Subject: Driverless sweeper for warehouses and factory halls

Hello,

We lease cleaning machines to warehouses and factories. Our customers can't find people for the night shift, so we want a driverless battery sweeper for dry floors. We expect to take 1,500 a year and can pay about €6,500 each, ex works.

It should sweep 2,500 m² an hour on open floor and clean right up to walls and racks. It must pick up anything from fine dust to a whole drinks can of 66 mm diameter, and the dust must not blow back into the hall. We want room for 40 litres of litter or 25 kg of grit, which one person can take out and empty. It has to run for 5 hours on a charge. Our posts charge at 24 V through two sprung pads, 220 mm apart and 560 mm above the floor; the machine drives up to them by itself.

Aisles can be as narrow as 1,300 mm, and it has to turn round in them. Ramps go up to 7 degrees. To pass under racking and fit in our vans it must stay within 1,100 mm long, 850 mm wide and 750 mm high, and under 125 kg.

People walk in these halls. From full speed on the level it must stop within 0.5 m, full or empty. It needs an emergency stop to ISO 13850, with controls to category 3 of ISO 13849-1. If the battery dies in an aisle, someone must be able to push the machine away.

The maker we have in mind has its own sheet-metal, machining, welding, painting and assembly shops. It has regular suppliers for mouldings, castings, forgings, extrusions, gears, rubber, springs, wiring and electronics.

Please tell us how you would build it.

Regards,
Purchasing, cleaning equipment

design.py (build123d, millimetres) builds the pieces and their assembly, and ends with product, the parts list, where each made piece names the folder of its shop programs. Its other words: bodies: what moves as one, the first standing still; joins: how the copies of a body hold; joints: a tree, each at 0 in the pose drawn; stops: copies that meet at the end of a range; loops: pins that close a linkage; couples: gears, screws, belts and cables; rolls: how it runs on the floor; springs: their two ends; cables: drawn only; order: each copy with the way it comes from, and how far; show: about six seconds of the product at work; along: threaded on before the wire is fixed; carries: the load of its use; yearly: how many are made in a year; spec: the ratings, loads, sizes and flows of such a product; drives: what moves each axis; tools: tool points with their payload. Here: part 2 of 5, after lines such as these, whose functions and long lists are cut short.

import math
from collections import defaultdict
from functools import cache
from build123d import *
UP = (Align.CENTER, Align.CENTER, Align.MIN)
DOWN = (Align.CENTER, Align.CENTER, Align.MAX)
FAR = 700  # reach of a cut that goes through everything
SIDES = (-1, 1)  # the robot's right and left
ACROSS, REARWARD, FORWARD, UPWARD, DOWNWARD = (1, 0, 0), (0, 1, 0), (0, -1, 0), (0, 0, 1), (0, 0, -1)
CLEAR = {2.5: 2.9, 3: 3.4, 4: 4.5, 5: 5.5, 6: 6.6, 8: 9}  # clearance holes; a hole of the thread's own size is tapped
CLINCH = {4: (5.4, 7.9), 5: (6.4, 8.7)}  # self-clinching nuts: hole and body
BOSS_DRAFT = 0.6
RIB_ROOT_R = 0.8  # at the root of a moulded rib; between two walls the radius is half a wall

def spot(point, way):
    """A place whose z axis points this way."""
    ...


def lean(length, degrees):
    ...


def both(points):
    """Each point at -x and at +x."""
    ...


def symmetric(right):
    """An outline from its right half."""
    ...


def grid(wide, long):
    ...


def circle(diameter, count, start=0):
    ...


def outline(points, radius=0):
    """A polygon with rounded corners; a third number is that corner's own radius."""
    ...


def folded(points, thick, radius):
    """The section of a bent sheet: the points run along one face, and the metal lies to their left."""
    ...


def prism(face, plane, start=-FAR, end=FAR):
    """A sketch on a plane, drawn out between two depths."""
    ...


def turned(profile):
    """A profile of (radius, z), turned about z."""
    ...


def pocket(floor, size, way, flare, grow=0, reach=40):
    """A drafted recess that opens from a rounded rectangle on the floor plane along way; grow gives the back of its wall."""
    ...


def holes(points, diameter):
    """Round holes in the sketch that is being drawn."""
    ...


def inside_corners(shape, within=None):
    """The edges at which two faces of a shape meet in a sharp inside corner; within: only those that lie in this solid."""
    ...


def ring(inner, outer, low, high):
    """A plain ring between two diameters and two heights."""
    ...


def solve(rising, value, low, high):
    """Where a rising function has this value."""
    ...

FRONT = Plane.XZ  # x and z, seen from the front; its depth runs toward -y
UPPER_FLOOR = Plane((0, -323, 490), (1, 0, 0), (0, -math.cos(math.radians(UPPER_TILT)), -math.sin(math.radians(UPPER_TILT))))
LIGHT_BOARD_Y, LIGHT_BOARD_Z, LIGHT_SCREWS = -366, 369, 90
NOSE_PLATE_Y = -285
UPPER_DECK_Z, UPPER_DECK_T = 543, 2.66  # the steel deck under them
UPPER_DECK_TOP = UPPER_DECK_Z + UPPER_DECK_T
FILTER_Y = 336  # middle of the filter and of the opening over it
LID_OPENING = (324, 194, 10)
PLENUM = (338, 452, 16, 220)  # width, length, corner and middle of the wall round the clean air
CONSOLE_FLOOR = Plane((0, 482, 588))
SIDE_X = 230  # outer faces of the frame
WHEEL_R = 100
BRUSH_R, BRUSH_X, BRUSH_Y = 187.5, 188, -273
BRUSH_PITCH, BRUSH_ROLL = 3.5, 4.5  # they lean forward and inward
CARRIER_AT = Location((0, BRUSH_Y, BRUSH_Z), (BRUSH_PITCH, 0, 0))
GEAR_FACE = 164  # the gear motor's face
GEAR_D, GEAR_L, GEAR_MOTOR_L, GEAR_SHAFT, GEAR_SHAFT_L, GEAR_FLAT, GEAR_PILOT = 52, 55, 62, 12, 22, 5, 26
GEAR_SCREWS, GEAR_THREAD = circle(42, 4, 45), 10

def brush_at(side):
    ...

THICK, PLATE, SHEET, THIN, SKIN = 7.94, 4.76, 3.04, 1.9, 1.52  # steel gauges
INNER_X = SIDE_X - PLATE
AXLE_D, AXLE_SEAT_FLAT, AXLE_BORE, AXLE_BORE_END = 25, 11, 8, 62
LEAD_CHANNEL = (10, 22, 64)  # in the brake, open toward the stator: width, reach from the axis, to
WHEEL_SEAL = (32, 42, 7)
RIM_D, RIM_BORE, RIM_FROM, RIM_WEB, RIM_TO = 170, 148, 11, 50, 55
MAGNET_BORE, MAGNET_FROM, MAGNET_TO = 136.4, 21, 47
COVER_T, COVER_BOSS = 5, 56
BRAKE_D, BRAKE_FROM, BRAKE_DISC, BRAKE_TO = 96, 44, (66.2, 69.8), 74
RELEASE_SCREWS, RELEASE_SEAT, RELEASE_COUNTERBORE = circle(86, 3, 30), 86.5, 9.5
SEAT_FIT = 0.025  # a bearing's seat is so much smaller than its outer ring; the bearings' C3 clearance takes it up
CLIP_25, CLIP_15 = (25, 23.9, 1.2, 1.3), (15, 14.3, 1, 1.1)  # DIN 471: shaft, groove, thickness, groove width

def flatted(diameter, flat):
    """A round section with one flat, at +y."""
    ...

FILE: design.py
@cache
def make_magnet_ring():
    with BuildPart() as magnets:
        add(ring(MAGNET_BORE + 5, RIM_BORE - 0.06, MAGNET_FROM, MAGNET_TO))
        with BuildSketch(Plane.XY.offset(MAGNET_FROM)):
            with PolarLocations(MAGNET_BORE / 2 + 1.5, 30):
                Rectangle(3, 12)
        extrude(amount=MAGNET_TO - MAGNET_FROM)
    return magnets.part


@cache
def make_encoder_ring():
    return ring(COVER_BOSS + 0.06, COVER_BOSS + 8, RIM_FROM + 2, RIM_FROM + 11)


@cache
def make_brake_body():
    with BuildPart() as brake:
        add(turned([(0, BRAKE_FROM), (BRAKE_D / 2, BRAKE_FROM, 1), (BRAKE_D / 2, BRAKE_DISC[0] - 0.2), (20, BRAKE_DISC[0] - 0.2), (20, BRAKE_DISC[1] + 0.2), (38, BRAKE_DISC[1] + 0.2), (38, BRAKE_TO), (0, BRAKE_TO)]))
        add(prism(flatted(AXLE_D + 0.05, AXLE_SEAT_FLAT + 0.03), Plane.XY), mode=Mode.SUBTRACT)
        Box(*LEAD_CHANNEL, align=(Align.CENTER, Align.MIN, Align.MIN), mode=Mode.SUBTRACT)
    return brake.part


@cache
def make_brake_disc():
    with BuildPart() as disc:
        add(ring(40.4, BRAKE_D, *BRAKE_DISC))
        with Locations(*RELEASE_SCREWS):
            Hole(2.6)
    return disc.part


@cache
def make_wheel_seal():
    shaft, seat, wide = WHEEL_SEAL
    with BuildPart() as seal:
        add(turned([(shaft / 2 + 1, 0), (seat / 2, 0), (seat / 2, wide), (seat / 2 - 1.5, wide), (seat / 2 - 1.5, 1.5), (shaft / 2 + 2, 1.5), (shaft / 2 + 2, 5.5), (shaft / 2, 5), (shaft / 2, 4)]))
    return seal.part


PIVOT = (-100, 155)  # y and z of the cross shaft
SHIM = (16, 8.5, 1.5)  # size, slot and thickness: what stands between the welded side plates is shimmed to suit them
PIVOT_SHAFT_D, PIVOT_SHAFT_L = 15.875, 2 * (INNER_X - SHIM[2])
SHAFT_HOLE, SHAFT_THREAD = 22, 18
BLOCK_D, BLOCK_L, BLOCK_THREAD = 52, 38, 14
BLOCK_SCREWS = circle(40, 3, 90)
BUSH = (16, 18, 22, 24, 1)  # bore, outside, length, flange, its thickness
SPACER_D, SPACER_WALL = 20.637, 2.2
COLLAR = (28.6, 12.7)
ARM_X, LINK_X, CHEEK_X = 114, 162, 203  # inner faces of the brush arms, the roller arms and the carriage's cheeks
LIFT_X, LIFT_Z, LIFT_L, LIFT_PIN, LIFT_EYE = 35, 270, 160, 6, 16
LIFT_FLOAT, LIFT_THROAT = 26, 40  # the actuators only pull: their pins lie in slots, and both links ride up over a bump
EYE_R = 11  # metal round a pin
BRUSH_PIN, BRUSH_OUT = Vector(-250, LIFT_Z), 20
BRUSH_ANCHOR = BRUSH_PIN + Vector(LIFT_L + BRUSH_OUT, 0)
# Raised, the front bristles clear the floor by 25. At work the carrier sinks 7 degrees under its weight, 15 N a brush:
# the bristles bend flat from the centre line round the front to x = 363, and splay out to the swept width
BRUSH_RANGE = (-8, 14)
# The roller's carriage hangs level on two arms and a stay, so that all four flaps come down to the floor together
LINK_L, LINK_ANGLE, STAY_RISE, STAY_X, TIE_R = 100, 20, 85, -85, 50
LEVER_R, LEVER_ANGLE = 72, 88
LINK_BUSH = (8.05, 10, 9, 15, 1)
LINK_GAP = LINK_BUSH[4] + 0.3  # between an arm and its lug
LINK_PIN, TIE, LEVER_PIN = (Vector(PIVOT) + Vector(reach, 0).rotate(Axis.Z, angle) for reach, angle in ((LINK_L, LINK_ANGLE), (TIE_R, LINK_ANGLE), (LEVER_R, LEVER_ANGLE)))
STAY_PINS = [pin + Vector(0, STAY_RISE) for pin in (Vector(PIVOT), LINK_PIN)]
ROLLER_ANCHOR = Vector(LEVER_PIN.X - math.sqrt(LIFT_L ** 2 - (LIFT_Z - LEVER_PIN.Y) ** 2), LIFT_Z)
# At ROLLER_TOUCH the carriage has sunk 46 and new bristles meet the floor. The actuator runs on to its end and goes slack;
# the spring leaves 20 to 30 N of the carriage's 106 on the roller, which follows the floor and its own wear for 22 further down
ROLLER_RANGE, ROLLER_TOUCH = (0, 49), 33
SPRING_X, SPRING_D, SPRING_WIRE = 70, 25, 2.5
BEAM_W, BEAM_FLAT = 64, 130
WING_X, WING_Z = BRUSH_X - GEAR_FACE * math.sin(math.radians(BRUSH_ROLL)), GEAR_FACE * math.cos(math.radians(BRUSH_ROLL))
BEAM_TOP = WING_Z - lean(WING_X - BEAM_FLAT, BRUSH_ROLL)


def pivot_holes():
    holes([PIVOT], PIVOT_SHAFT_D + 0.8)
    holes([(PIVOT[0] + y, PIVOT[1] + z) for z, y in BLOCK_SCREWS], CLEAR[5])


def tapped_bar(diameter, length):
    """A bar with a thread M8 in each end."""
    r, end = diameter / 2, length / 2
    half = [(0, end - SHAFT_HOLE - lean(3.4, 31)), (3.4, end - SHAFT_HOLE), (3.4, end - SHAFT_THREAD), (4, end - SHAFT_THREAD), (4, end), (r - 0.8, end), (r, end - 0.8)]
    return turned([*((x, -z) for x, z in half), *half[::-1]])


def make_pivot_shaft():
    with BuildPart() as shaft:
        add(tapped_bar(PIVOT_SHAFT_D, PIVOT_SHAFT_L))
    return shaft.part


def pivot_block_blank():
    r, bore = BLOCK_D / 2, BUSH[1] / 2
    return turned([(bore + 0.5, 0), (r - 4, 0), (r, 4), (r, BLOCK_L - 1), (r - 1, BLOCK_L), (bore + 0.5, BLOCK_L), (bore, BLOCK_L - 0.5), (bore, 0.5)])


@cache
def make_pivot_block():
    with BuildPart() as block:
        add(pivot_block_blank())
        with Locations(*((x, y, BLOCK_L) for x, y in BLOCK_SCREWS)):
            Cylinder(2.5, BLOCK_THREAD, align=DOWN, mode=Mode.SUBTRACT)
    return block.part


@cache
def flanged_bush(size):
    bore, outer, long, flange, thick = size
    with BuildPart() as bush:
        add(turned([(bore / 2, -thick), (flange / 2, -thick), (flange / 2, 0), (outer / 2, 0), (outer / 2, long - thick - 0.8), (outer / 2 - 0.3, long - thick), (bore / 2, long - thick)]))
    return bush.part


@cache
def make_short_spacer():
    return ring(SPACER_D - 2 * SPACER_WALL, SPACER_D, 0, round(LINK_X - BLOCK_L - BUSH[4] - ARM_X - PLATE - 0.7, 1))


@cache
def make_shaft_collar():
    outer, wide = COLLAR
    with BuildPart() as collar:
        add(ring(PIVOT_SHAFT_D + 0.05, outer, 0, wide))
        chamfer(collar.edges().filter_by(GeomType.CIRCLE), 0.5)
        with Locations(spot((0, 0, wide / 2), FORWARD)):
            Cylinder(2.5, outer, align=UP, mode=Mode.SUBTRACT)
    return collar.part


@cache
def make_slotted_shim():
    """Its slot opens toward -x."""
    size, slot, thick = SHIM
    with BuildPart() as shim:
        with BuildSketch():
            RectangleRounded(size, size, 2)
            with Locations((-size / 2, 0)):
                SlotCenterToCenter(size, slot, mode=Mode.SUBTRACT)
        extrude(amount=thick)
    return shim.part


def make_brush_beam():
    """In the frame of CARRIER_AT."""
    tip = (WING_X + BEAM_W / 2, WING_Z + lean(BEAM_W / 2, BRUSH_ROLL))
    with BuildPart() as beam:
        add(prism(folded([tip, (BEAM_FLAT, BEAM_TOP), (-BEAM_FLAT, BEAM_TOP), (-tip[0], tip[1])], PLATE, PLATE), Plane.XZ, -BEAM_W / 2, BEAM_W / 2))
        for side in SIDES:
            with BuildSketch(Plane(CARRIER_AT.inverse() * brush_at(side)).offset(GEAR_FACE)):
                Circle(GEAR_PILOT / 2 + 0.1)
                with Locations(*GEAR_SCREWS):
                    Circle(CLEAR[5] / 2)
            extrude(amount=-PLATE, mode=Mode.SUBTRACT)
    return beam.part


def on_beam(along, above=0):
    point = (CARRIER_AT * Pos(0, along, BEAM_TOP + above)).position
    return point.Y, point.Z


@cache
def make_brush_arm():
    y, z = PIVOT
    r = BLOCK_D / 2 + 2
    with BuildPart() as arm:
        with BuildSketch(Plane.YZ):
            add(outline([on_beam(-26), on_beam(BEAM_W / 2 + 4), (y - r, z - r, 20), (y + r, z - r, 22), (y + r, z + r, 22), (*on_beam(BEAM_W / 2, 28), 40), (*on_beam(-26, 14), 6)]))
            pivot_holes()
        extrude(amount=PLATE)
    return arm.part


def float_slot(pin, way):
    """The slot of an actuator's pin in the sketch that is being drawn; it runs forward (-1) or rearward (1) from the end that bears."""
    with Locations((pin.X + way * LIFT_FLOAT / 2, pin.Y)):
        SlotCenterToCenter(LIFT_FLOAT, LIFT_PIN + 0.3, mode=Mode.SUBTRACT)


def make_brush_lug():
    y, z, _ = BRUSH_PIN
    with BuildPart() as lug:
        with BuildSketch(Plane.YZ):
            add(outline([on_beam(-26), on_beam(26), (y + EYE_R, z - EYE_R, 20), (y + EYE_R, z + EYE_R, 8), (y - LIFT_FLOAT - EYE_R, z + EYE_R, 8)]))
            float_slot(BRUSH_PIN, -1)
        extrude(amount=PLATE / 2, both=True)
    return lug.part


@cache
def make_roller_arm():
    (y, z), (u, v, _), r = PIVOT, LINK_PIN, BLOCK_D / 2 + 2
    with BuildPart() as arm:
        with BuildSketch(Plane.YZ):
            add(outline([(y - r, z - r, 22), (y + r, z - r, 22), (u + EYE_R, v - EYE_R, 8), (u + EYE_R, v + EYE_R, 10), (y - r, z + r, 22)]))
            pivot_holes()
            holes([LINK_PIN], LINK_BUSH[1])
        extrude(amount=THICK)
    return arm.part


def make_cross_tube():
    """It ties the two roller arms."""
    return ring(SPACER_D - 2 * SPACER_WALL, SPACER_D, -LINK_X, LINK_X)


@cache
def make_roller_lever():
    """One on the cross tube takes the actuator, and one the spring."""
    (y, z, _), (u, v, _), r = LEVER_PIN, TIE, SPACER_D / 2 + 7
    with BuildPart() as lever:
        with BuildSketch(Plane.YZ):
            add(outline([(y - EYE_R, z + EYE_R, 8), (y - EYE_R, z - EYE_R, 8), (u - r, v - r, 14), (u + r, v - r, 14), (u + r, v + r, 14), (y + LIFT_FLOAT + EYE_R, z + EYE_R, 8)]))
            float_slot(LEVER_PIN, 1)
            holes([TIE], SPACER_D + 0.2)
        extrude(amount=PLATE / 2, both=True)
    return lever.part


def make_roller_stay():
    with BuildPart() as stay:
        with BuildSketch(Plane.YZ):
            with Locations((STAY_PINS[0] + STAY_PINS[1]) / 2):
                SlotCenterToCenter(LINK_L, 2 * EYE_R + 4, rotation=LINK_ANGLE)
            holes(STAY_PINS, LINK_BUSH[1])
        extrude(amount=THICK)
    return stay.part


def make_balance_spring():
    """As fitted, between two pin holes on z; its coils are drawn as a tube."""
    r = (SPRING_D - SPRING_WIRE) / 2
    eye = r + (LIFT_PIN - SPRING_WIRE) / 2 - 0.25
    with BuildPart(mode=Mode.PRIVATE) as hook:
        with BuildLine(Plane.XZ):
            Line((r, eye + r + 2), (r, eye))
            ThreePointArc((r, eye), (0, eye - r), (-r, eye))
        with BuildSketch(Plane.XY.offset(eye + r + 2)):
            with Locations((r, 0)):
                Circle(SPRING_WIRE / 2 - 0.05)
        sweep()
    with BuildPart() as spring:
        add(ring(SPRING_D - 2 * SPRING_WIRE, SPRING_D, eye + r, LIFT_L - eye - r))
        add([hook.part, Pos(Z=LIFT_L) * Rot(Y=180) * hook.part])
    return spring.part


def lift_fork(z, behind, ahead):
    """The slot and pin hole of an actuator's eye."""
    with BuildPart(mode=Mode.PRIVATE) as fork:
        with Locations((0, 0, z - behind)):
            Box(40, PLATE + 2.4, behind + ahead, align=UP)
        with Locations(Location((0, 0, z), (90, 0, 0))):
            Cylinder(LIFT_PIN / 2 + 0.05, 40)
    return fork.part


@cache
def make_actuator_case():
    """Its rear pin lies along y at the origin, and the rod points to +z."""
    with BuildPart() as case:
        with Locations((0, 0, -8)):
            Box(LIFT_EYE, LIFT_EYE, 26, align=UP)
        add(lift_fork(0, 15, 15), mode=Mode.SUBTRACT)
        with BuildSketch(Plane.XY.offset(17)):  # gearbox
            with Locations((-16, 0)):
                SlotCenterToCenter(32, 34)
        extrude(amount=25)
        with Locations((0, 0, 42)):
            Cylinder(13, 70, align=UP)
            with Locations((-32, 0)):
                Cylinder(14, 52, align=UP)
            Cylinder(LIFT_EYE / 2 + 0.1, 80, align=UP, mode=Mode.SUBTRACT)
    return case.part


@cache
def make_actuator_rod():
    with BuildPart() as rod:
        with Locations((0, 0, 42)):
            Cylinder(LIFT_EYE / 2, LIFT_L + 9 - 42, align=UP)
        chamfer(rod.edges().group_by(Axis.Z)[-1], 1)
        add(lift_fork(LIFT_L, LIFT_THROAT, 15), mode=Mode.SUBTRACT)
    return rod.part



ROLLER_Y, ROLLER_Z, ROLLER_R, ROLLER_L = 122, 146, 100, 400
CORE_AF, CORE_WALL, CORE_L = 66, 6, ROLLER_L - 6  # slim, so that a can of 66 passes between it and the hood
# The strips are screwed on from outside: with the hopper drawn and the carriage down, they are changed through the bulkhead's opening
STRIP_BACK, STRIP_COUNT = (20, 5), 6
TUFT_COUNT, BARE_TUFTS = 16, (1, 7, 13)  # a screw sits in each bare place; every second strip is turned round and sweeps these lanes
STRIP_SCREWS = [((k + 0.5) / TUFT_COUNT - 0.5) * CORE_L for k in BARE_TUFTS]
INSERT_FLOOR, INSERT_WALL, INSERT_HUB = 160, 2.5, 145
INSERT_RELIEF = 1  # a groove in the flange, in which the plug's root is rounded clear of the core's end
HOUSING_D, HOUSING_FROM, HOUSING_FLANGE = 44, 173, (72, 4)
HOUSING_SCREWS = circle(58, 4, 45)
ROLLER_BEARING = (15, 32, 9, 20.4)  # 6002
HOUSING_TO = CHEEK_X + SHEET + HOUSING_FLANGE[1]
STUB_PIN, STUB_PIN_Z, STUB_END, STUB_FLAT = (5, 32), 154, 228.5, (6.5, 217)
BELT_PITCH, BELT_W, BELT_TEETH, MOTOR_TEETH, ROLLER_TEETH = 5, 9, 105, 16, 60  # HTD 5M
BELT_X, BELT_SLANT, PULLEY_FACE, PULLEY_FLANGE = 217, 135, 11, 1.2
MOTOR_PULLEY_R, ROLLER_PULLEY_R = (teeth * BELT_PITCH / (2 * math.pi) for teeth in (MOTOR_TEETH, ROLLER_TEETH))


def belt_length(centres):
    spread = math.asin((ROLLER_PULLEY_R - MOTOR_PULLEY_R) / centres)
    return 2 * centres * math.cos(spread) + ROLLER_PULLEY_R * (math.pi + 2 * spread) + MOTOR_PULLEY_R * (math.pi - 2 * spread)


BELT_CENTRES = solve(belt_length, BELT_TEETH * BELT_PITCH, 100, 300)
BELT_WAY = Vector(0, math.cos(math.radians(BELT_SLANT)), math.sin(math.radians(BELT_SLANT)))
BELT_PLANE = Plane((0, ROLLER_Y, ROLLER_Z), BELT_WAY, (1, 0, 0))  # its x runs from the roller to the motor
MOTOR_AT = BELT_PLANE.location * Pos(BELT_CENTRES, 0)
MOTOR_SIZE, MOTOR_L, MOTOR_PILOT, MOTOR_SHAFT, MOTOR_SCREWS = 57, 110, 38.1, 8, grid(47.14, 47.14)  # NEMA 23 face
MOTOR_SET_Z, ROLLER_SET_Z = 207.6, 225.3
FENCE_R, FENCE_W, FENCE_END = 51.5, 16, (31, 29)  # round the roller's pulley; its height; its corner, from the motor's axis
FENCE_RELIEF = (8, 3.5)  # the side flap slides up behind its round end: from x, and depth
HOOD_T, HOOD_LINE = 2.28, [(227, 305.5), (85, 268), (10, 200), (10, 138)]  # its roof rises at 15 degrees and throws straight to the hopper's rear wall
BACK_WALL = (226, 88, 228)  # y, from and to; the throat over it is 72
CHEEK_FOOT, CHEEK_REAR = BACK_WALL[1], BACK_WALL[0] + HOOD_T  # the steel stays 40 over the floor with new bristles, and 20 with worn ones
FLAP_T, FLAP_TOP, FLAP_EDGE, FLAP_SLOT = 3, 9, 49, 20  # the edges are 1 over the floor at work; the slots take up the roller's wear
FRONT_FLAP_Z, FLAP_Z = 149, 98  # height of the screws at the front, and at the sides and the rear
FLAP_SCREWS, FLAP_SLITS, SLIT_L = [-168, -56, 56, 168], (-112, 0, 112), 66
SIDE_FLAP_W, SIDE_STRIPS, SIDE_STRIP_SCREWS = 210, (-82, 82), (-12, 12)
SIDE_FLAP_SCREWS = [x + u for x in SIDE_STRIPS for u in SIDE_STRIP_SCREWS]
FRONT_FLAP_AT, REAR_FLAP_AT = Plane((0, HOOD_LINE[-1][0], FRONT_FLAP_Z), (1, 0, 0), FORWARD).location, Plane((0, CHEEK_REAR, FLAP_Z), (-1, 0, 0), REARWARD).location


def roller_at(side):
    return Location((0, ROLLER_Y, ROLLER_Z), (0, side * 90, 0))


def strip_at(k):
    """In the roller's frame."""
    return Rot(Z=360 * k / STRIP_COUNT) * Rot(X=180 * (k % 2))


def strip_screws(radius):
    return [strip_at(k) * spot((radius, 0, z), (1, 0, 0)) for k in range(STRIP_COUNT) for z in STRIP_SCREWS]


def side_flap_at(side):
    """y up, z outward; it lies on the cheek's outer face."""
    return Plane((side * (CHEEK_X + SHEET), ROLLER_Y, FLAP_Z), (0, side, 0), (side, 0, 0)).location


@cache
def make_cheek():
    front = HOOD_LINE[-1][0]
    notch = [(front, WHEEL_R + 24), (front + 6, WHEEL_R + 14), (front + 6, CHEEK_FOOT, 3)]  # the axle's nut goes on past it
    with BuildPart() as cheek:
        with BuildSketch(Plane.YZ):
            add(outline([*notch, (CHEEK_REAR, CHEEK_FOOT, 3), (CHEEK_REAR, 308, 2), (60, 296, 20), (0, 308, 14), (-44, 272, 14), (-36, 245, 14), (front, 190, 20)]))
            holes([(ROLLER_Y, ROLLER_Z)], HOUSING_D + 0.2)
            holes([(ROLLER_Y + u, ROLLER_Z + v) for u, v in HOUSING_SCREWS], 4)  # tapped, as the drive insert turns close behind the cheek
            holes([(ROLLER_Y + u, FLAP_Z) for u in SIDE_FLAP_SCREWS], CLINCH[4][0])
        extrude(amount=SHEET)
        with BuildSketch(Plane(MOTOR_AT)):  # slots that tension the belt
            SlotCenterToCenter(4, MOTOR_PILOT + 0.3)
            with Locations(*MOTOR_SCREWS):
                SlotCenterToCenter(4, CLEAR[4])
        extrude(amount=SHEET, mode=Mode.SUBTRACT)
    return cheek.part


def make_roller_hood():
    with BuildPart() as hood:
        add(prism(folded(HOOD_LINE, HOOD_T, HOOD_T), Plane.YZ, -CHEEK_X, CHEEK_X))
        with BuildSketch(FRONT):
            with Locations(*((x, FRONT_FLAP_Z) for x in FLAP_SCREWS)):
                Circle(CLINCH[4][0] / 2)
        extrude(amount=-20, mode=Mode.SUBTRACT)
    return hood.part


def make_back_wall():
    y, low, high = BACK_WALL
    with BuildPart() as wall:
        with BuildSketch(FRONT.offset(-y)):
            with Locations((0, (low + high) / 2)):
                Rectangle(2 * CHEEK_X, high - low)
            holes([(x, FLAP_Z) for x in FLAP_SCREWS], CLINCH[4][0])
        extrude(amount=-HOOD_T)
    return wall.part


def on_slope(share):
    """A point on the hood's sloping front, from its foot."""
    high, low = (Vector(p) for p in HOOD_LINE[1:3])
    return tuple(low + (high - low) * share)[:2]


@cache
def make_roller_lug():
    y, z, _ = LINK_PIN
    with BuildPart() as lug:
        with BuildSketch(Plane.YZ):
            add(outline([(HOOD_LINE[-1][0], z - 8), on_slope(0), on_slope(0.3), (y - EYE_R, z + EYE_R + 4, 10), (y - EYE_R, z - EYE_R - 2, 10)]))
            holes([LINK_PIN], 6)
        extrude(amount=THICK)
    return lug.part


def make_stay_lug():
    y, z, _ = STAY_PINS[1]
    with BuildPart() as lug:
        with BuildSketch(Plane.YZ):
            add(outline([on_slope(0.25), on_slope(0.9), (y - EYE_R, z + EYE_R + 3, 9), (y - EYE_R, z - EYE_R, 9)]))
            holes([STAY_PINS[1]], 6)
        extrude(amount=THICK)
    return lug.part


def flap(wide, screw_z, screws, slits=(), dip=()):
    """dip: corners of its upper edge."""
    low = FLAP_EDGE - screw_z
    cuts = [p for x in slits for p in ((x - 5.5, low), (x - 1.5, low + SLIT_L), (x + 1.5, low + SLIT_L), (x + 5.5, low))]
    with BuildPart() as rubber:
        with BuildSketch():
            add(outline([(-wide / 2, FLAP_TOP), (-wide / 2, low), *cuts, (wide / 2, low), (wide / 2, FLAP_TOP), *dip], 1))
            with Locations(*((x, -FLAP_SLOT / 2) for x in screws)):
                SlotCenterToCenter(FLAP_SLOT, CLEAR[4], rotation=90, mode=Mode.SUBTRACT)
        extrude(amount=FLAP_T)
    return rubber.part


def make_front_flap():
    return flap(2 * CHEEK_X - 4, FRONT_FLAP_Z, FLAP_SCREWS, FLAP_SLITS)


def make_rear_flap():
    return flap(2 * CHEEK_X - 4, FLAP_Z, FLAP_SCREWS)


@cache
def make_side_flap():
    """Its upper edge dips under the roller's bearing."""
    return flap(SIDE_FLAP_W, FLAP_Z, SIDE_FLAP_SCREWS, dip=symmetric([(60, FLAP_TOP), (48, CHEEK_FOOT + 2 - FLAP_Z)]))


def clamp_strip(screws):
    with BuildPart() as strip:
        with BuildSketch():
            RectangleRounded(2 * screws[-1] + 24, 16, 3)
            holes([(x, 0) for x in screws], CLEAR[4])
        extrude(amount=THIN)
    return strip.part


@cache
def make_long_clamp_strip():
    return clamp_strip(FLAP_SCREWS)


@cache
def make_short_clamp_strip():
    return clamp_strip(SIDE_STRIP_SCREWS)


def core_section():
    """Outside and inside of the extruded core, a hexagonal tube."""
    return [circle(flats / math.cos(math.radians(30)), 6, 30) for flats in (CORE_AF, CORE_AF - 2 * CORE_WALL)]


def make_roller_core():
    outer, inner = core_section()
    with BuildPart() as core:
        with BuildSketch():
            add(outline(outer))
            add(outline(inner), mode=Mode.SUBTRACT)
        extrude(amount=CORE_L / 2, both=True)
        with Locations(*strip_screws(CORE_AF / 2)):
            Hole(2, CORE_WALL + 1)
    return core.part


@cache
def make_bristle_strip():
    flat, (wide, thick) = CORE_AF / 2, STRIP_BACK
    pitch, root = CORE_L / TUFT_COUNT, flat + thick
    with BuildPart() as strip:
        with Locations((flat + thick / 2, 0)):
            Box(thick, wide, CORE_L - 0.4)
        with Locations(*(spot((root, 0, z), (1, 0, 0)) for z in STRIP_SCREWS)):
            Hole(CLEAR[4] / 2, thick)
        with BuildSketch(*(Plane.XY.offset((k + 0.04) * pitch - CORE_L / 2) for k in range(TUFT_COUNT) if k not in BARE_TUFTS)):
            add(outline([(root, -2), (ROLLER_R - 0.2, -6), (ROLLER_R - 0.2, 6), (root, 2)]))
        extrude(amount=0.92 * pitch)
    return strip.part


def insert_form(depth):
    """The hexagonal plug of a drive insert."""
    top, floor = ROLLER_L / 2 + 5, INSERT_FLOOR + depth
    with BuildPart(mode=Mode.PRIVATE) as form:
        for z in (floor, top):
            with BuildSketch(Plane.XY.offset(z)) as plug:
                RegularPolygon(CORE_AF / 2 - CORE_WALL - 0.3 - depth + lean(z - CORE_L / 2, 0.6), 6, major_radius=False, rotation=30)
                fillet(plug.vertices(), 5 - depth)
        loft(ruled=True)
    return form.part


@cache
def make_drive_insert():
    floor = INSERT_FLOOR + INSERT_WALL
    with BuildPart() as insert:
        with Locations((0, 0, CORE_L / 2)):
            Cylinder(CORE_AF / 2 + 9, (ROLLER_L - CORE_L) / 2, align=UP)
        with BuildSketch(Plane.XY.offset(CORE_L / 2)):
            RegularPolygon((CORE_AF - CORE_WALL) / 2, 6, major_radius=False, rotation=30)
        extrude(amount=INSERT_RELIEF, taper=30, mode=Mode.SUBTRACT)
        add(insert_form(0))
        add(insert_form(INSERT_WALL), mode=Mode.SUBTRACT)
        split(bisect_by=Plane.XY.offset(ROLLER_L / 2), keep=Keep.BOTTOM)
        fillet(inside_corners(insert.part).group_by(Axis.Z)[-1], INSERT_RELIEF)
        fillet(inside_corners(insert.part).group_by(Axis.Z)[0], INSERT_WALL / 2)
        with BuildSketch(Plane.XY.offset(floor)):  # ribs
            with PolarLocations(20.4, 6, 30):
                Rectangle(15, 2)
        extrude(amount=8, taper=0.6)
        for z, more in ((INSERT_HUB, 0), (INSERT_FLOOR, 0.4)):  # hub, with two lugs for the cross pin
            with BuildSketch(Plane.XY.offset(z)):
                Circle(ROLLER_BEARING[0] / 2 + INSERT_WALL + more / 2)
                SlotOverall(STUB_PIN[1] + 9 + more, STUB_PIN[0] + 5 + more)
        loft(ruled=True)
        fillet(inside_corners(insert.part).filter_by_position(Axis.Z, INSERT_HUB, INSERT_FLOOR), INSERT_WALL / 2)
        with BuildSketch(Plane.XY.offset(INSERT_HUB)):
            Circle(ROLLER_BEARING[0] / 2 + 0.25)
            SlotOverall(STUB_PIN[1] + 4, STUB_PIN[0] + 0.45)
        extrude(amount=floor - INSERT_HUB, taper=BOSS_DRAFT, mode=Mode.SUBTRACT)
    return insert.part


def bearing_housing_blank():
    r, seat, flange, wide, face = HOUSING_D / 2, (ROLLER_BEARING[1] - SEAT_FIT) / 2, HOUSING_FLANGE[0] / 2, ROLLER_BEARING[2], CHEEK_X + SHEET
    return turned([(seat + 0.5, HOUSING_FROM), (r - 1, HOUSING_FROM), (r, HOUSING_FROM + 1), (r, face), (flange, face), (flange, HOUSING_TO - 0.5), (flange - 0.5, HOUSING_TO), (seat + 0.5, HOUSING_TO),
                   (seat, HOUSING_TO - 0.5), (seat, HOUSING_TO - wide), (seat - 2, HOUSING_TO - wide), (seat - 2, HOUSING_FROM + wide), (seat, HOUSING_FROM + wide), (seat, HOUSING_FROM + 0.5)])


@cache
def make_bearing_housing():
    with BuildPart() as housing:
        add(bearing_housing_blank())
        with Locations(*((x, y, HOUSING_TO) for x, y in HOUSING_SCREWS)):
            CounterSinkHole(CLEAR[4] / 2, 4.5, HOUSING_FLANGE[1], 90)
    return housing.part


def stub_shaft_blank():
    r, collar, groove = ROLLER_BEARING[0] / 2, INSERT_FLOOR + INSERT_WALL + 0.8, HOUSING_TO + 0.05
    return turned([(0, INSERT_HUB + 1), (r - 1, INSERT_HUB + 1), (r, INSERT_HUB + 2), (r, collar), (10, collar), (10, HOUSING_FROM), (r, HOUSING_FROM), (r, groove), (CLIP_15[1] / 2, groove),
                   (CLIP_15[1] / 2, groove + CLIP_15[3]), (r, groove + CLIP_15[3]), (r, STUB_END - 0.5), (r - 0.5, STUB_END), (0, STUB_END)])


@cache
def make_stub_shaft():
    with BuildPart() as stub:
        add(stub_shaft_blank())
        with Locations((0, *STUB_FLAT)):
            Box(20, 5, 20, align=(Align.CENTER, Align.MIN, Align.MIN), mode=Mode.SUBTRACT)
        with Locations(spot((0, 0, STUB_PIN_Z), (1, 0, 0))):
            Cylinder(STUB_PIN[0] / 2 - 0.01, 20, mode=Mode.SUBTRACT)
    return stub.part


def pulley(teeth, bore, hub, hub_end, screw_z, flanged):
    """An HTD 5M pulley with a set screw M4 along y."""
    tips = teeth * BELT_PITCH / (2 * math.pi) - 0.572
    with BuildPart() as wheel:
        with BuildSketch(Plane.XY.offset(BELT_X - PULLEY_FACE / 2)):
            Circle(tips)
            with PolarLocations(tips - 0.5, teeth):
                Circle(1.6, mode=Mode.SUBTRACT)
        extrude(amount=PULLEY_FACE)
        if flanged:
            with Locations(*((0, 0, BELT_X + s * (PULLEY_FACE + PULLEY_FLANGE) / 2) for s in SIDES)):
                Cylinder(tips + 2, PULLEY_FLANGE)
        with Locations((0, 0, (BELT_X + hub_end) / 2)):
            Cylinder(hub / 2, abs(hub_end - BELT_X))
        Cylinder(bore / 2, FAR, mode=Mode.SUBTRACT)
        with Locations(spot((0, 0, screw_z), REARWARD)):
            Cylinder(2, hub, align=UP, mode=Mode.SUBTRACT)
    return wheel.part


def make_motor_pulley():
    return pulley(MOTOR_TEETH, MOTOR_SHAFT, 17, CHEEK_X + 2, MOTOR_SET_Z, True)


def make_roller_pulley():
    return pulley(ROLLER_TEETH, ROLLER_BEARING[0] + 0.02, 30, STUB_END, ROLLER_SET_Z, False)


def make_roller_belt():
    # its teeth are left off
    spread = math.asin((ROLLER_PULLEY_R - MOTOR_PULLEY_R) / BELT_CENTRES)
    with BuildPart() as belt:
        with BuildSketch(Plane.XY.offset(BELT_X)):
            for more, mode in ((1.17, Mode.ADD), (-0.55, Mode.SUBTRACT)):
                big, small = ROLLER_PULLEY_R + more, MOTOR_PULLEY_R + more
                a, b = (big * math.sin(spread), big * math.cos(spread)), (BELT_CENTRES + small * math.sin(spread), small * math.cos(spread))
                with BuildLine():
                    Line(a, b)
                    ThreePointArc(b, (BELT_CENTRES + small, 0), (b[0], -b[1]))
                    Line((b[0], -b[1]), (a[0], -a[1]))
                    ThreePointArc((a[0], -a[1]), (-big, 0), a)
                make_face(mode=mode)
        extrude(amount=BELT_W / 2, both=True)
    return belt.part


@cache
def make_belt_fence():
    """Half of the wall round the belt, in the frame of BELT_PLANE."""
    bends = [tuple(Vector(FENCE_R / math.cos(math.radians(17)), 0).rotate(Axis.Z, angle))[:2] for angle in (163, 129, 95)]
    end, half = BELT_CENTRES + FENCE_END[0], FENCE_END[1]
    with BuildPart() as fence:
        with BuildSketch():
            add(folded([(-FENCE_R, 0.5), *bends, (end, half), (end, 0.5)], THIN, THIN))
        extrude(amount=FENCE_W / 2, both=True)
        with Locations((FENCE_RELIEF[0], 0, FENCE_RELIEF[1] - FENCE_W / 2)):
            Box(FAR, FAR, FENCE_W, align=(Align.MAX, Align.CENTER, Align.MAX), mode=Mode.SUBTRACT)
    return fence.part


def make_roller_motor():
    with BuildPart() as motor:
        with BuildSketch(Plane.XY.offset(CHEEK_X)):
            RectangleRounded(MOTOR_SIZE, MOTOR_SIZE, 4)
            holes(MOTOR_SCREWS, 4)
        extrude(amount=-8)
        with Locations((0, 0, CHEEK_X)):
            Cylinder(MOTOR_SIZE / 2 - 0.5, MOTOR_L, align=DOWN)
            Cylinder(MOTOR_PILOT / 2, 1.6, align=UP)
            Cylinder(MOTOR_SHAFT / 2 + 0.1, 40, mode=Mode.SUBTRACT)
        chamfer(motor.edges().group_by(Axis.Z)[0], 2)
    return motor.part


def make_roller_motor_shaft():
    with BuildPart() as shaft:
        with Locations((0, 0, CHEEK_X - 20)):
            Cylinder(MOTOR_SHAFT / 2 - 0.01, 40.6, align=UP)
        with Locations((0, MOTOR_SHAFT / 2 - 0.5, CHEEK_X + 2)):
            Box(MOTOR_SHAFT, 2, 20, align=(Align.CENTER, Align.MIN, Align.MIN), mode=Mode.SUBTRACT)
    return shaft.part

# ---------------------------------------------------------------- hopper, filter and fan

CASTOR_H = 100
RAIL_TOP = CASTOR_H + THICK
HOPPER_RIM = (444, 279, 18)
HOPPER_Y, HOPPER_TOP, HOPPER_LOW, HOPPER_WALL, HOPPER_DRAFT = 384.5, 462, 28, 3.5, 0.75
HOPPER_TRAVEL, HOPPER_LIP = 290, 2.8  # the rounded rim slides in under the gasket
HOPPER_WELL = 148  # half width between the castors
INLET, INLET_Z = (376, 99, 8), 207.5
GRIP = (156, 28, 325)  # recess for the handle: width, depth, top
HANDLE_Z, HANDLE_SCREWS = 285, 120
GRIP_Y = HOPPER_Y + HOPPER_RIM[1] / 2 - GRIP[1]
HANDLE_PLATE = (140, 50, 6)  # spreads the handle's pull inside the wall
BAR_D, BAR_Z = 19.05, 425  # the hopper is carried by a bar over its centre of mass, and tipped by the handle
BAR_WASHER = (8.4, 24, 2)
BAR_L = round(HOPPER_RIM[1] - 2 * (HOPPER_WALL + lean(HOPPER_TOP - BAR_Z + BAR_D / 2, HOPPER_DRAFT)), 1)
# Two wheels hang just clear of the floor, and take the hopper's weight as it is drawn off its rails
TROLLEY_D, TROLLEY_W, TROLLEY_X, TROLLEY_Y, TROLLEY_Z, TROLLEY_AXLE = 75, 26, 120, 482, 42.5, 7.938
TROLLEY_CAP, TROLLEY_POCKET = (15, 9, 7), (80, 120, 8)  # the cap's diameter, length and seat
TROLLEY_GRIP = 7.75  # over the cap's spring teeth, which bite into the rod; they are drawn as a plain bore
TROLLEY_END = TROLLEY_X + TROLLEY_W + 0.5
SENSOR, SENSOR_SCREWS, SENSOR_Y, SENSOR_Z = (36, 26, 13), [(-11, 7), (11, 7)], 300, 250  # the coded switch that stops the drives when the hopper is out
SENSOR_WINDOW, SENSOR_SINK = (60, 50, 5), 2.5  # steel would screen its magnet, so it stands sunk in a window of the side plate, on an aluminium bracket
BRACKET_W, BRACKET_RUN, BRACKET_SCREWS = 40, (-3, 17, 46), [(-11, 38), (11, 38)]  # upward from the switch's middle: the bracket's free end, its joggle of 45 degrees, and its foot's end

LATCH_T, LATCH_W, LATCH_L, LATCH_TAIL, LATCH_PIN = 6.35, 32, 62, 24, (8, 10, 11)  # its shoulder screw: diameter, length and thread
BOX_LOW, BOX_WALL, BOX_SEAT = 468, 2.5, 1.5  # the wall is thinner under the nuts, so that the studs pass them
BOX_TOP, BOX_TOP_Y = (356, 188, 12), 346
BOX_FOOT, BOX_FOOT_Y = (420, 262, 14), 381
BOX_FLANGE, BOX_FLANGE_Y = (448, 283, 20), 382
FILTER_PACK, FILTER_FLANGE, FILTER_DEPTH = (260, 160), (280, 180, 6.5), 75.5  # 122 pleats of 154 x 80: 3 square metres
FILTER_WINDOW = (263, 163, 2)
MOUNT_D, MOUNT_H, MOUNT_STUD = 10, 10, 10  # rubber mounts M4
FILTER_MOUNTS = [(x, FILTER_Y + y) for x, y in grid(302, 120)]
SHAKER_Z = UPPER_DECK_TOP + MOUNT_H
SHAKER_AT = spot((24, FILTER_Y, SHAKER_Z + 23), (1, 0, 0))  # the motor's face
SHAKER_D, SHAKER_L, SHAKER_SHAFT, SHAKER_SCREWS = 36, 57, 3.2, [(0, -12.5), (0, 12.5)]
WEIGHT_R, WEIGHT_Z, WEIGHT_T = 20, 6, 9.53  # 39 N at 3,000 rpm: 3 g on filter and frame
FAN_Y, FAN_INLET, IMPELLER_D = 92, 176, 250  # about 980 cubic metres an hour in free air, at 70% of its motor's speed
INLET_SLOT, INLET_PITCH, INLET_WEB = 9.5, 12.5, 4
FAN_PLATE, FAN_MOUNTS = (288, 288, 22), [(x, FAN_Y + y) for x, y in grid(244, 244)]
CAGE_TOP, CAGE_LOW, CAGE_WALL, CAGE_RIB = UPPER_DECK_Z - MOUNT_H - SKIN, 473, 3, (2.2, 9)
CAGE_FINS, CAGE_FIN, CUP_D = 66, (8, 2.8), 19  # the fins keep fingers out
FAN_FLOOR = CAGE_LOW + CAGE_WALL
FAN_MOTOR_D, FAN_MOTOR_H, FAN_MOTOR_SCREWS, FAN_HUB_SCREWS = 63, 40, circle(40, 4), circle(30, 4, 45)
BLADES, BLADE_ROOT_R, TIP_GAP, FLOOR_GAP, SHROUD_T = 9, 1.2, 3, 5, 2.5


def hopper_plan(z, depth):
    less = 2 * (depth + lean(HOPPER_TOP - z, HOPPER_DRAFT))
    return HOPPER_RIM[0] - less, HOPPER_RIM[1] - less, HOPPER_RIM[2] - less / 2


@cache
def hopper_form(depth):
    wide, deep, top = GRIP
    with BuildPart(mode=Mode.PRIVATE) as form:
        with BuildSketch(Plane((0, HOPPER_Y, HOPPER_TOP + 10 + depth), (1, 0, 0), DOWNWARD)):
            RectangleRounded(*hopper_plan(HOPPER_TOP + 10 + depth, depth))
        extrude(amount=HOPPER_TOP + 10 - HOPPER_LOW, taper=HOPPER_DRAFT)
        fillet(form.edges().group_by(Axis.Z)[0], 10 - depth)
        for s in SIDES:  # shoulders that slide on the rails
            well = HOPPER_WELL - depth
            add(prism(outline([(s * (well - 3), 0), (s * well, RAIL_TOP + depth, 6 + depth), (s * FAR, RAIL_TOP + depth), (s * FAR, 0)]), FRONT), mode=Mode.SUBTRACT)
            corner = Vector(s * (TROLLEY_X + TROLLEY_POCKET[0] / 2), TROLLEY_Y + (TROLLEY_POCKET[1] - TROLLEY_D) / 2 - 7, TROLLEY_Z + TROLLEY_D / 2 + 8)
            add(pocket(Plane(corner, (1, 0, 0), DOWNWARD), TROLLEY_POCKET, DOWNWARD, 1, depth, 100), mode=Mode.SUBTRACT)
        add(pocket(Plane((0, GRIP_Y + 40, top), z_dir=DOWNWARD, x_dir=(1, 0, 0)), (wide, 80, 8), DOWNWARD, HOPPER_DRAFT, depth, 300), mode=Mode.SUBTRACT)
    return form.part


def inlet_cut():
    return pocket(Plane((0, HOPPER_Y - HOPPER_RIM[1] / 2 + 12, INLET_Z), (1, 0, 0), FORWARD), INLET, FORWARD, 1, reach=70)


@cache
def hopper_blank():
    with BuildPart() as hopper:
        add(hopper_form(0))
        add(hopper_form(HOPPER_WALL), mode=Mode.SUBTRACT)
        split(bisect_by=Plane.XY.offset(HOPPER_TOP), keep=Keep.BOTTOM)
        fillet(hopper.faces().sort_by(Axis.Z)[-1].outer_wire().edges(), HOPPER_LIP)
        add(inlet_cut(), mode=Mode.SUBTRACT)
    return hopper.part


HANDLE_AT = Plane((0, GRIP_Y - lean(GRIP[2] - HANDLE_Z, HOPPER_DRAFT), HANDLE_Z), (1, 0, 0), (0, 1, -lean(1, HOPPER_DRAFT))).location


def on_hopper(way, z, y=HOPPER_Y):
    """A place on the outside of one of the hopper's drafted walls; its x axis is level."""
    way, (wide, long, _) = Vector(way), hopper_plan(z, 0)
    return Plane((way.X * wide / 2, y + way.Y * long / 2, z), Vector(UPWARD).cross(way), way - Vector(0, 0, lean(1, HOPPER_DRAFT))).location


BAR_SEATS, MAGNET_AT = [on_hopper(way, BAR_Z) for way in (FORWARD, REARWARD)], on_hopper((-1, 0, 0), SENSOR_Z, SENSOR_Y)


def hopper_holes():
    """Place on the outside, and diameter, of each hole that is drilled."""
    return [*((HANDLE_AT * Pos(s * HANDLE_SCREWS / 2, 0), CLEAR[5]) for s in SIDES), *((at, 8.4) for at in BAR_SEATS), *((MAGNET_AT * Pos(p), CLEAR[4]) for p in SENSOR_SCREWS),
            *((spot((s * TROLLEY_X, TROLLEY_Y, TROLLEY_Z), (s, 0, 0)), 8.1) for s in SIDES)]


def make_hopper():
    with BuildPart() as hopper:
        add(hopper_blank())
        for at, diameter in hopper_holes():
            with Locations(at):
                Cylinder(diameter / 2, 14, mode=Mode.SUBTRACT)
    return hopper.part


def make_hopper_handle():
    half = HANDLE_SCREWS / 2
    with BuildPart() as handle:
        with BuildLine(Plane.XZ):
            FilletPolyline((-half, 0), (-half, 28), (half, 28), (half, 0), radius=12)
        with BuildSketch():
            with Locations((-half, 0)):
                Circle(5)
        sweep()
        with Locations((-half, 0), (half, 0)):
            Cylinder(2.5, 12, align=UP, mode=Mode.SUBTRACT)
    return handle.part


def make_handle_plate():
    with BuildPart() as plate:
        with BuildSketch():
            RectangleRounded(*HANDLE_PLATE)
            holes([(s * HANDLE_SCREWS / 2, 0) for s in SIDES], CLEAR[5])
        extrude(amount=THIN)
    return plate.part


def make_carrying_bar():
    with BuildPart() as bar:
        add(tapped_bar(BAR_D, BAR_L))
    return bar.part


def make_hopper_axle():
    with BuildPart() as axle:
        Cylinder(TROLLEY_AXLE / 2, 2 * (TROLLEY_END + TROLLEY_CAP[2]))
    return axle.part


@cache
def make_hopper_wheel():
    r, middle = TROLLEY_D / 2, TROLLEY_W / 2
    half = [(4.1, middle), (9, middle), (9, 3), (r - 9, 3), (r - 9, middle - 1), (r, middle - 1, 4)]
    with BuildPart() as wheel:
        add(turned([*half, *((p[0], -p[1], *p[2:]) for p in half[::-1])]))
    return wheel.part


@cache
def make_axle_cap():
    outer, long, seat = TROLLEY_CAP
    with BuildPart() as push_on:
        add(turned([(TROLLEY_GRIP / 2, 0), (outer / 2, 0), (outer / 2, long, 3), (0, long), (0, seat), (TROLLEY_GRIP / 2, seat)]))
    return push_on.part


def sensor_case(hole):
    with BuildPart() as case:
        with BuildSketch():
            RectangleRounded(*SENSOR[:2], 2)
            holes(SENSOR_SCREWS, hole)
        extrude(amount=SENSOR[2])
    return case.part


def make_hopper_switch():
    return sensor_case(CLEAR[4])


def make_hopper_magnet():
    return sensor_case(4)


def make_switch_bracket():
    """y up, z outward; its foot lies on the side plate's outer face."""
    (end, joggle, foot), rise = BRACKET_RUN, SENSOR[2] - SENSOR_SINK
    with BuildPart() as bracket:
        add(prism(folded([(end, rise), (joggle, rise), (joggle + rise, 0), (foot, 0)], SKIN, SKIN), Plane.YZ, -BRACKET_W / 2, BRACKET_W / 2))
        fillet([edge for tip in (0, -1) for edge in bracket.edges().filter_by(Axis.Z).group_by(Axis.Y)[tip]], 3)
        with Locations(*SENSOR_SCREWS):
            Hole(CLINCH[4][0] / 2)
        with Locations(*BRACKET_SCREWS):
            Hole(CLEAR[4] / 2)
    return bracket.part


def make_hopper_latch():
    with BuildPart() as latch:
        with BuildSketch():
            with Locations((0, (LATCH_TAIL - LATCH_L) / 2)):
                RectangleRounded(LATCH_W, LATCH_L + LATCH_TAIL, 10)
            holes([(0, 0)], LATCH_PIN[0] + 0.3)
        extrude(amount=LATCH_T)
    return latch.part


def gasket(size, wide, thick):
    """A frame of soft foam (4 kPa), at its free thickness; fitted, it is squeezed by about a third."""
    with BuildPart() as foam:
        with BuildSketch():
            RectangleRounded(*size)
            RectangleRounded(size[0] - 2 * wide, size[1] - 2 * wide, max(size[2] - wide, 2), mode=Mode.SUBTRACT)
        extrude(amount=thick)
    return foam.part


def make_inlet_gasket():
    return gasket((INLET[0] + 34, INLET[1] + 34, 20), 14, 12)


def make_hopper_gasket():
    return gasket(BOX_FLANGE, 12, 9)


def make_lid_gasket():
    return gasket((LID_OPENING[0] + 16, LID_OPENING[1] + 16, 16), 8, 11)


def make_plenum_gasket():
    return gasket((PLENUM[0] + 10, PLENUM[1] + 10, PLENUM[2] + 5), 10, 4)


def make_fan_gasket():
    return ring(FAN_INLET + 4, FAN_INLET + 34, 0, 1.4 * MOUNT_H)


def make_filter_gasket():
    """It also hugs the pleat pack, and centres it in the window."""
    return gasket((*FILTER_FLANGE[:2], 2), 10.5, 5)


@cache
def filter_box_form(depth):
    with BuildPart(mode=Mode.PRIVATE) as form:
        for size, y, z, share in ((BOX_TOP, BOX_TOP_Y, UPPER_DECK_Z - depth, 0.9), (BOX_FOOT, BOX_FOOT_Y, BOX_LOW, 1.2)):
            with BuildSketch(Plane((0, y - 0.15 * depth, z))):
                RectangleRounded(size[0] - 2 * share * depth, size[1] - 2.1 * share * depth, size[2] - depth)
        loft(ruled=True)
    return form.part


def make_filter_box():
    with BuildPart() as box:
        add(filter_box_form(0))
        with BuildSketch(Plane((0, BOX_FLANGE_Y, BOX_LOW))):
            RectangleRounded(*BOX_FLANGE)
        extrude(amount=BOX_WALL)
        add(filter_box_form(BOX_WALL), mode=Mode.SUBTRACT)
        fillet(inside_corners(box.part), BOX_WALL / 2)
        with BuildSketch(Plane.XY.offset(UPPER_DECK_Z)):
            with Locations((0, FILTER_Y)):
                RectangleRounded(*FILTER_WINDOW)
            with Locations(*FILTER_MOUNTS):
                Circle(CLEAR[4] / 2)
        extrude(amount=-2 * BOX_WALL, mode=Mode.SUBTRACT)
        with Locations(*((x, y, UPPER_DECK_Z - BOX_SEAT) for x, y in FILTER_MOUNTS)):
            Cone(7.5, 6.5, BOX_WALL - BOX_SEAT, align=DOWN, mode=Mode.SUBTRACT)
    return box.part


def make_filter():
    wide, long = FILTER_PACK
    with BuildPart() as panel:
        Box(*FILTER_FLANGE, align=UP)
        Box(wide, long, FILTER_DEPTH, align=DOWN)
        with BuildSketch(FRONT):  # one pleat in four or five
            with GridLocations(9.4, 0, 27, 1):
                Polygon((-3.5, FILTER_FLANGE[2]), (0, 6 - FILTER_DEPTH), (3.5, FILTER_FLANGE[2]), align=None)
        extrude(amount=long / 2 - 3, both=True, mode=Mode.SUBTRACT)
    return panel.part


@cache
def make_rubber_mount():
    with BuildPart() as mount:
        Cylinder(MOUNT_D / 2, MOUNT_H, align=UP)
        with Locations((0, 0, MOUNT_H / 2)):
            Cylinder(2, MOUNT_H + 2 * MOUNT_STUD)
    return mount.part


def make_shaker_frame():
    face = SHAKER_AT.position
    with BuildPart() as frame:
        with BuildSketch(Plane((0, FILTER_Y, SHAKER_Z))):
            RectangleRounded(320, FILTER_FLANGE[1], 8)
            for low, high in ((-FILTER_PACK[0] / 2, -face.X), (face.X - 2 * THIN, FILTER_PACK[0] / 2)):
                with Locations(((low + high) / 2, 0)):
                    RectangleRounded(high - low, FILTER_PACK[1] - 4, 6, mode=Mode.SUBTRACT)
            holes([(x, y - FILTER_Y) for x, y in FILTER_MOUNTS], CLEAR[4])
        extrude(amount=THIN)
        add(prism(folded([(0, SHAKER_Z), (face.X + THIN, SHAKER_Z), (face.X + THIN, face.Z + 17)], THIN, THIN), FRONT, -FILTER_Y - 22, 22 - FILTER_Y))
        with BuildSketch(Plane(SHAKER_AT)):
            Circle(6.6)
            with Locations(*SHAKER_SCREWS):
                Circle(CLEAR[3] / 2)
        extrude(amount=THIN, mode=Mode.SUBTRACT)
    return frame.part


def make_shaker_motor():
    with BuildPart() as motor:
        Cylinder(SHAKER_D / 2, SHAKER_L, align=DOWN)
        fillet(motor.edges().filter_by(GeomType.CIRCLE), 1.5)
        Cylinder(6.5, 4, align=UP)
        Cylinder(SHAKER_SHAFT / 2 + 0.05, 20, mode=Mode.SUBTRACT)
        with Locations(*SHAKER_SCREWS):
            Cylinder(1.5, 5, align=DOWN, mode=Mode.SUBTRACT)
    return motor.part


def make_shaker_shaft():
    with BuildPart() as shaft:
        with Locations((0, 0, -10)):
            Cylinder(SHAKER_SHAFT / 2, 26, align=UP)
    return shaft.part


def make_shaker_weight():
    with BuildPart() as weight:
        with BuildSketch(Plane.XY.offset(WEIGHT_Z)):
            Circle(WEIGHT_R)
            split(bisect_by=Plane.YZ)
            Circle(6)
            Circle(SHAKER_SHAFT / 2 - 0.01, mode=Mode.SUBTRACT)
        extrude(amount=WEIGHT_T)
    return weight.part


def cage_cups(depth):
    """Four hollow posts, in which a nut driver reaches the mounts from below."""
    r, top = CUP_D / 2 - depth, CAGE_TOP - depth
    cup = turned([(0, CAGE_LOW), (r + lean(top - CAGE_LOW, 1), CAGE_LOW), (r, top), (0, top)])
    return [Pos(x, y) * cup for x, y in FAN_MOUNTS]


def make_fan_cage():
    with BuildPart() as cage:
        with BuildSketch(Plane((0, FAN_Y, CAGE_LOW))):
            RectangleRounded(*FAN_PLATE)
        extrude(amount=CAGE_WALL)
        with BuildSketch(Plane((0, FAN_Y, FAN_FLOOR))):
            with PolarLocations(IMPELLER_D / 2 + 6 + CAGE_FIN[0] / 2, CAGE_FINS):
                Rectangle(*CAGE_FIN)
        extrude(amount=CAGE_TOP - FAN_FLOOR - 1, taper=BOSS_DRAFT)
        with BuildSketch(Plane((0, FAN_Y, CAGE_LOW))):  # ribs from the motor to the posts
            with PolarLocations(88, 4, 45):
                Rectangle(148, CAGE_RIB[0])
        extrude(amount=-CAGE_RIB[1], taper=BOSS_DRAFT)
        add(cage_cups(0))
        add(cage_cups(CAGE_WALL), mode=Mode.SUBTRACT)
        fillet(inside_corners(cage.part), RIB_ROOT_R)
        with Locations((0, FAN_Y, FAN_FLOOR)):
            Hole(11)
            with Locations(*FAN_MOTOR_SCREWS):
                Hole(CLEAR[4] / 2)
        with Locations(*((x, y, CAGE_TOP) for x, y in FAN_MOUNTS)):
            Hole(CLEAR[4] / 2)
    return cage.part


def make_fan_plate():
    with BuildPart() as plate:
        with BuildSketch(Plane.XY.offset(CAGE_TOP)):
            with Locations((0, FAN_Y)):
                RectangleRounded(*FAN_PLATE)
            holes([(0, FAN_Y)], FAN_INLET)
            holes(FAN_MOUNTS, CLEAR[4])
        extrude(amount=SKIN)
    return plate.part


def make_fan_stator():
    """z = 0 on the cage's floor."""
    with BuildPart() as stator:
        add(turned([(0, -12), (10, -12), (10, 0), (28, 0), (28, 7), (6, 7), (6, 10), (26, 10), (26, 31), (6, 31), (6, 34), (0, 34)]))
        with Locations(*FAN_MOTOR_SCREWS):
            Cylinder(2, 7, align=UP, mode=Mode.SUBTRACT)
    return stator.part


def make_fan_rotor():
    with BuildPart() as bell:
        add(turned([(26.4, 8), (FAN_MOTOR_D / 2, 8), (FAN_MOTOR_D / 2, FAN_MOTOR_H, 2), (6, FAN_MOTOR_H), (6, FAN_MOTOR_H + 2.5), (0, FAN_MOTOR_H + 2.5), (0, 34.1), (26.4, 34.1)]))
        with Locations(*((x, y, FAN_MOTOR_H) for x, y in FAN_HUB_SCREWS)):
            Hole(2, 6)
    return bell.part


def impeller_form(depth):
    """The back plate and the cup over the motor, from depth under their upper face."""
    cup, plate = FAN_MOTOR_D / 2 + 4 - depth, FLOOR_GAP + CAGE_WALL - depth
    return turned([(0, -20), (IMPELLER_D, -20), (IMPELLER_D, plate), (cup + 6, plate, 6 + depth), (cup, FAN_MOTOR_H + CAGE_WALL - depth, 4 - depth), (0, FAN_MOTOR_H + CAGE_WALL - depth)])


def make_impeller_shroud():
    """Welded into steps on the blades, it carries their pull as a hoop, so that the back plate stays flat."""
    top = CAGE_TOP - FAN_FLOOR - TIP_GAP
    return ring(FAN_INLET, IMPELLER_D, top - SHROUD_T, top)


def make_impeller():
    r, top = IMPELLER_D / 2, CAGE_TOP - FAN_FLOOR - TIP_GAP
    with BuildPart(mode=Mode.PRIVATE) as blade:  # curved backward
        for z, half in ((FLOOR_GAP + CAGE_WALL - 1, 1.6), (top, 1)):
            with BuildSketch(Plane.XY.offset(z)):
                SlotArc(Edge.make_three_point_arc((80, 0), Vector(101, 0).rotate(Axis.Z, -20), Vector(r - 2, 0).rotate(Axis.Z, -38)), 2 * half)
        loft(ruled=True)
    with BuildPart() as impeller:
        add(impeller_form(0))
        add(impeller_form(CAGE_WALL), mode=Mode.SUBTRACT)
        with PolarLocations(0, BLADES):
            add(blade.part)
        fillet(inside_corners(impeller.part), BLADE_ROOT_R)
        Cylinder(r, 200, mode=Mode.INTERSECT)
        add(ring(FAN_INLET - 0.2, 2 * IMPELLER_D, top - SHROUD_T, top + 1), mode=Mode.SUBTRACT)
        Hole(6.1)
        with Locations(*FAN_HUB_SCREWS):
            Hole(CLEAR[4] / 2)
    return impeller.part


DECK_TOP, DECK_FRONT, BULKHEAD_BACK, BULKHEAD_LOW = 315, -282, 240.5, 115
DECK_Z, BULKHEAD_Y = DECK_TOP - PLATE, BULKHEAD_BACK - PLATE
BATTERY, BATTERY_Y = (360, 234, 140), 115  # hard by the bulkhead: the empty robot's centre of mass lies 82 behind the axle and 299 high
STRAP_W, STRAP_T, STRAP_PAD, STRAP_LIP = 60, 2.66, 2, 20
STRAP_SCREWS = [(x, BATTERY_Y + y) for x, y in grid(412, 36)]
BOARD, BOARD_HOLES, BOARD_RISE = (160, 100, 4), grid(150, 90), 8
BOARD_T, CONTROL_T = 1.6, 2.4  # the control board bears the push on its terminals
BOARD_AT = Pos(-100, -145, DECK_TOP + BOARD_RISE)
# terminals of the control board: x along it, and its front (-1) or rear (1) edge
TERMINALS = {"safety relay": (-56, 1), "shaker": (-36, 1), "supply": (-21, 1), "drive rail": (-6, 1), "brakes": (10, 1), "drive bus": (27, 1), "brush lift": (45, 1), "roller lift": (60, 1),
             "right brush": (-58, -1), "lights": (-38, -1), "computer power": (14, -1), "computer bus": (34, -1), "left brush": (58, -1)}
TERMINAL_Z, TERMINAL_IN = 5.8, 1  # the wire's height over the board's underside, and the terminals' faces from its edge
BOARD_COVER, BOARD_COVER_H, BOARD_COVER_WALL = (172, 110, 8), 42, 2
BOARD_COVER_SCREWS = [(-95, 0), (95, 0)]
LIGHT_BOARD, LIGHT_BOARD_AT = (104, 50, 4), Plane((0, LIGHT_BOARD_Y + BOARD_T, LIGHT_BOARD_Z), (1, 0, 0), FORWARD).location
WHEEL_DRIVE, WHEEL_DRIVE_AT = (150, 97, 33), Pos(115, -160, DECK_TOP)
DRIVER = (96, 60, 26)
COMPUTER, COMPUTER_AT = (170, 76, 42), Plane((0, NOSE_PLATE_Y + SHEET, 368), (-1, 0, 0), REARWARD).location
FUSE_BOX, FUSE_BOX_AT = (76, 44, 32), Pos(130, -55, DECK_TOP)
CONTACTOR, CONTACTOR_AT = (84, 60, 52), Pos(44, -62, DECK_TOP)
SAFETY_RELAY, SAFETY_RELAY_AT = (110, 70, 26), Plane((-SIDE_X, 370, 345), FORWARD, (-1, 0, 0)).location
SWITCH_AT = Plane((-SIDE_X, SENSOR_Y, SENSOR_Z), FORWARD, (-1, 0, 0)).location
EAR = 4  # thickness of the cased units' feet
LIDAR_BASE, LIDAR_DOME, LIDAR_SCREWS = (65, 65, 30), 40, grid(48, 36)
DEPTH_CAMERA, DEPTH_CAMERA_Z, DEPTH_CAMERA_SCREWS, DEPTH_CAMERA_RISE = (100, 25, 25), 425, 70, 35
COLOUR_CAMERA, COLOUR_CAMERA_SCREWS = (56, 20, 20), 40
CAMERA_SEAT = UPPER_FLOOR.offset(-27)
GROMMET = (25, 19, 3)  # hole, bore, lip
DECK_GROMMETS = [(-190, -55), (190, -55), (-18, -28)]
SHAKER_GROMMET = (-152, 240)
KEYPAD_GROMMETS = both([(15, CONSOLE_FLOOR.origin.Y + 6)])
SADDLE, SADDLE_HOLE, SADDLES = (20, 34), 4.8, both([(209, 80), (209, 300)])
NOSE_GROMMETS = both([(112, 400)])


def driver_at(side):
    return Plane((side * INNER_X, -120, 400), (0, 1, 0), (-side, 0, 0)).location


def unit_screws(size):
    wide, long, high = size
    return grid(wide - 10, long - 24) if long > 50 else [(s * (wide / 2 - 5), 0) for s in SIDES]


def leads(name, size):
    """Where cables end on the copies of a cased unit: the place in its own frame, and the cable's diameter."""
    ends = [(at.inverse() * spot(point, way), lead["d"]) for at in places[name] for lead in cables for _, point, way in (lead["through"][0], lead["through"][-1])]
    return {tuple(map(round, at.position)): (at, d) for at, d in ends if all(abs(v) < side / 2 + 0.1 for v, side in zip(at.position - Vector(0, 0, size[2] / 2), size))}.values()


def socket(d):
    """The keyed gap between a round plug and its sunk socket."""
    with BuildPart(mode=Mode.PRIVATE) as gap:
        with BuildSketch():
            Circle(d / 2 + 2.5)
            Circle(d / 2 + 1.2, mode=Mode.SUBTRACT)
            Rectangle(d + 6, 2, align=(Align.MIN, Align.CENTER), mode=Mode.SUBTRACT)
        extrude(amount=6, both=True)
    return gap.part


def cased_unit(name, size, fins=0):
    """A case with two feet, a socket for each of its leads, and cooling fins on its top."""
    wide, long, high = size
    with BuildPart() as unit:
        with BuildSketch():
            RectangleRounded(wide, long, 3)
            holes(unit_screws(size), CLEAR[4])
        extrude(amount=EAR)
        with BuildSketch():
            RectangleRounded(wide - 22, long, 3)
        extrude(amount=high)
        if fins:
            with Locations((0, 0, high)):
                with GridLocations((wide - 34) / fins, 0, fins, 1):
                    Box(3, long * 0.4, 12, mode=Mode.SUBTRACT)
        add([at * socket(d) for at, d in leads(name, size)], mode=Mode.SUBTRACT)
    return unit.part


def make_wheel_drive():
    return cased_unit("Wheel drive", WHEEL_DRIVE, 12)


@cache
def make_motor_driver():
    return cased_unit("Motor driver", DRIVER, 6)


def make_computer():
    return cased_unit("Computer", COMPUTER, 14)


def make_fuse_box():
    return cased_unit("Fuse box", FUSE_BOX)


def make_contactor():
    return cased_unit("Contactor", CONTACTOR)


def make_safety_relay():
    return cased_unit("Safety relay", SAFETY_RELAY)


def make_battery():
    with BuildPart() as battery:
        Box(*BATTERY, align=UP)
        fillet(battery.edges().filter_by(Axis.Z), 8)
        with Locations(*((x, -BATTERY[1] / 2, 105) for x in (135, 70))):  # sockets for the load and for the charge contacts
            Box(36, 20, 20)
    return battery.part


def make_battery_strap():
    x, top = BATTERY[0] / 2 + 3, DECK_TOP + BATTERY[2] + STRAP_PAD
    with BuildPart() as strap:
        add(prism(folded([(-x - 36, DECK_TOP), (-x, DECK_TOP), (-x, top), (x, top), (x, DECK_TOP), (x + 36, DECK_TOP)], STRAP_T, STRAP_T), FRONT, -BATTERY_Y - STRAP_W / 2, STRAP_W / 2 - BATTERY_Y))
        front, rear = (BATTERY_Y + s * (BATTERY[1] / 2 + 1) for s in SIDES)
        add(prism(folded([(front, top - STRAP_LIP), (front, top), (rear, top), (rear, top - STRAP_LIP)], STRAP_T, STRAP_T), Plane.YZ, -STRAP_W / 2, STRAP_W / 2))
        with Locations(*STRAP_SCREWS):
            Hole(CLEAR[5] / 2)
    return strap.part


def make_battery_pad():
    with BuildPart() as pad:
        with BuildSketch():
            RectangleRounded(BATTERY[0] - 20, STRAP_W - 4, 4)
        extrude(amount=1.5 * STRAP_PAD)
    return pad.part


def bare_board(size, screws, thick):
    with BuildPart() as board:
        with BuildSketch():
            RectangleRounded(*size)
            holes(screws, 3.2)
        extrude(amount=thick)
    return board.part


def make_control_board():
    return bare_board(BOARD, BOARD_HOLES, CONTROL_T)


def make_light_board():
    return bare_board(LIGHT_BOARD, [(s * LIGHT_SCREWS / 2, 0) for s in SIDES], BOARD_T)
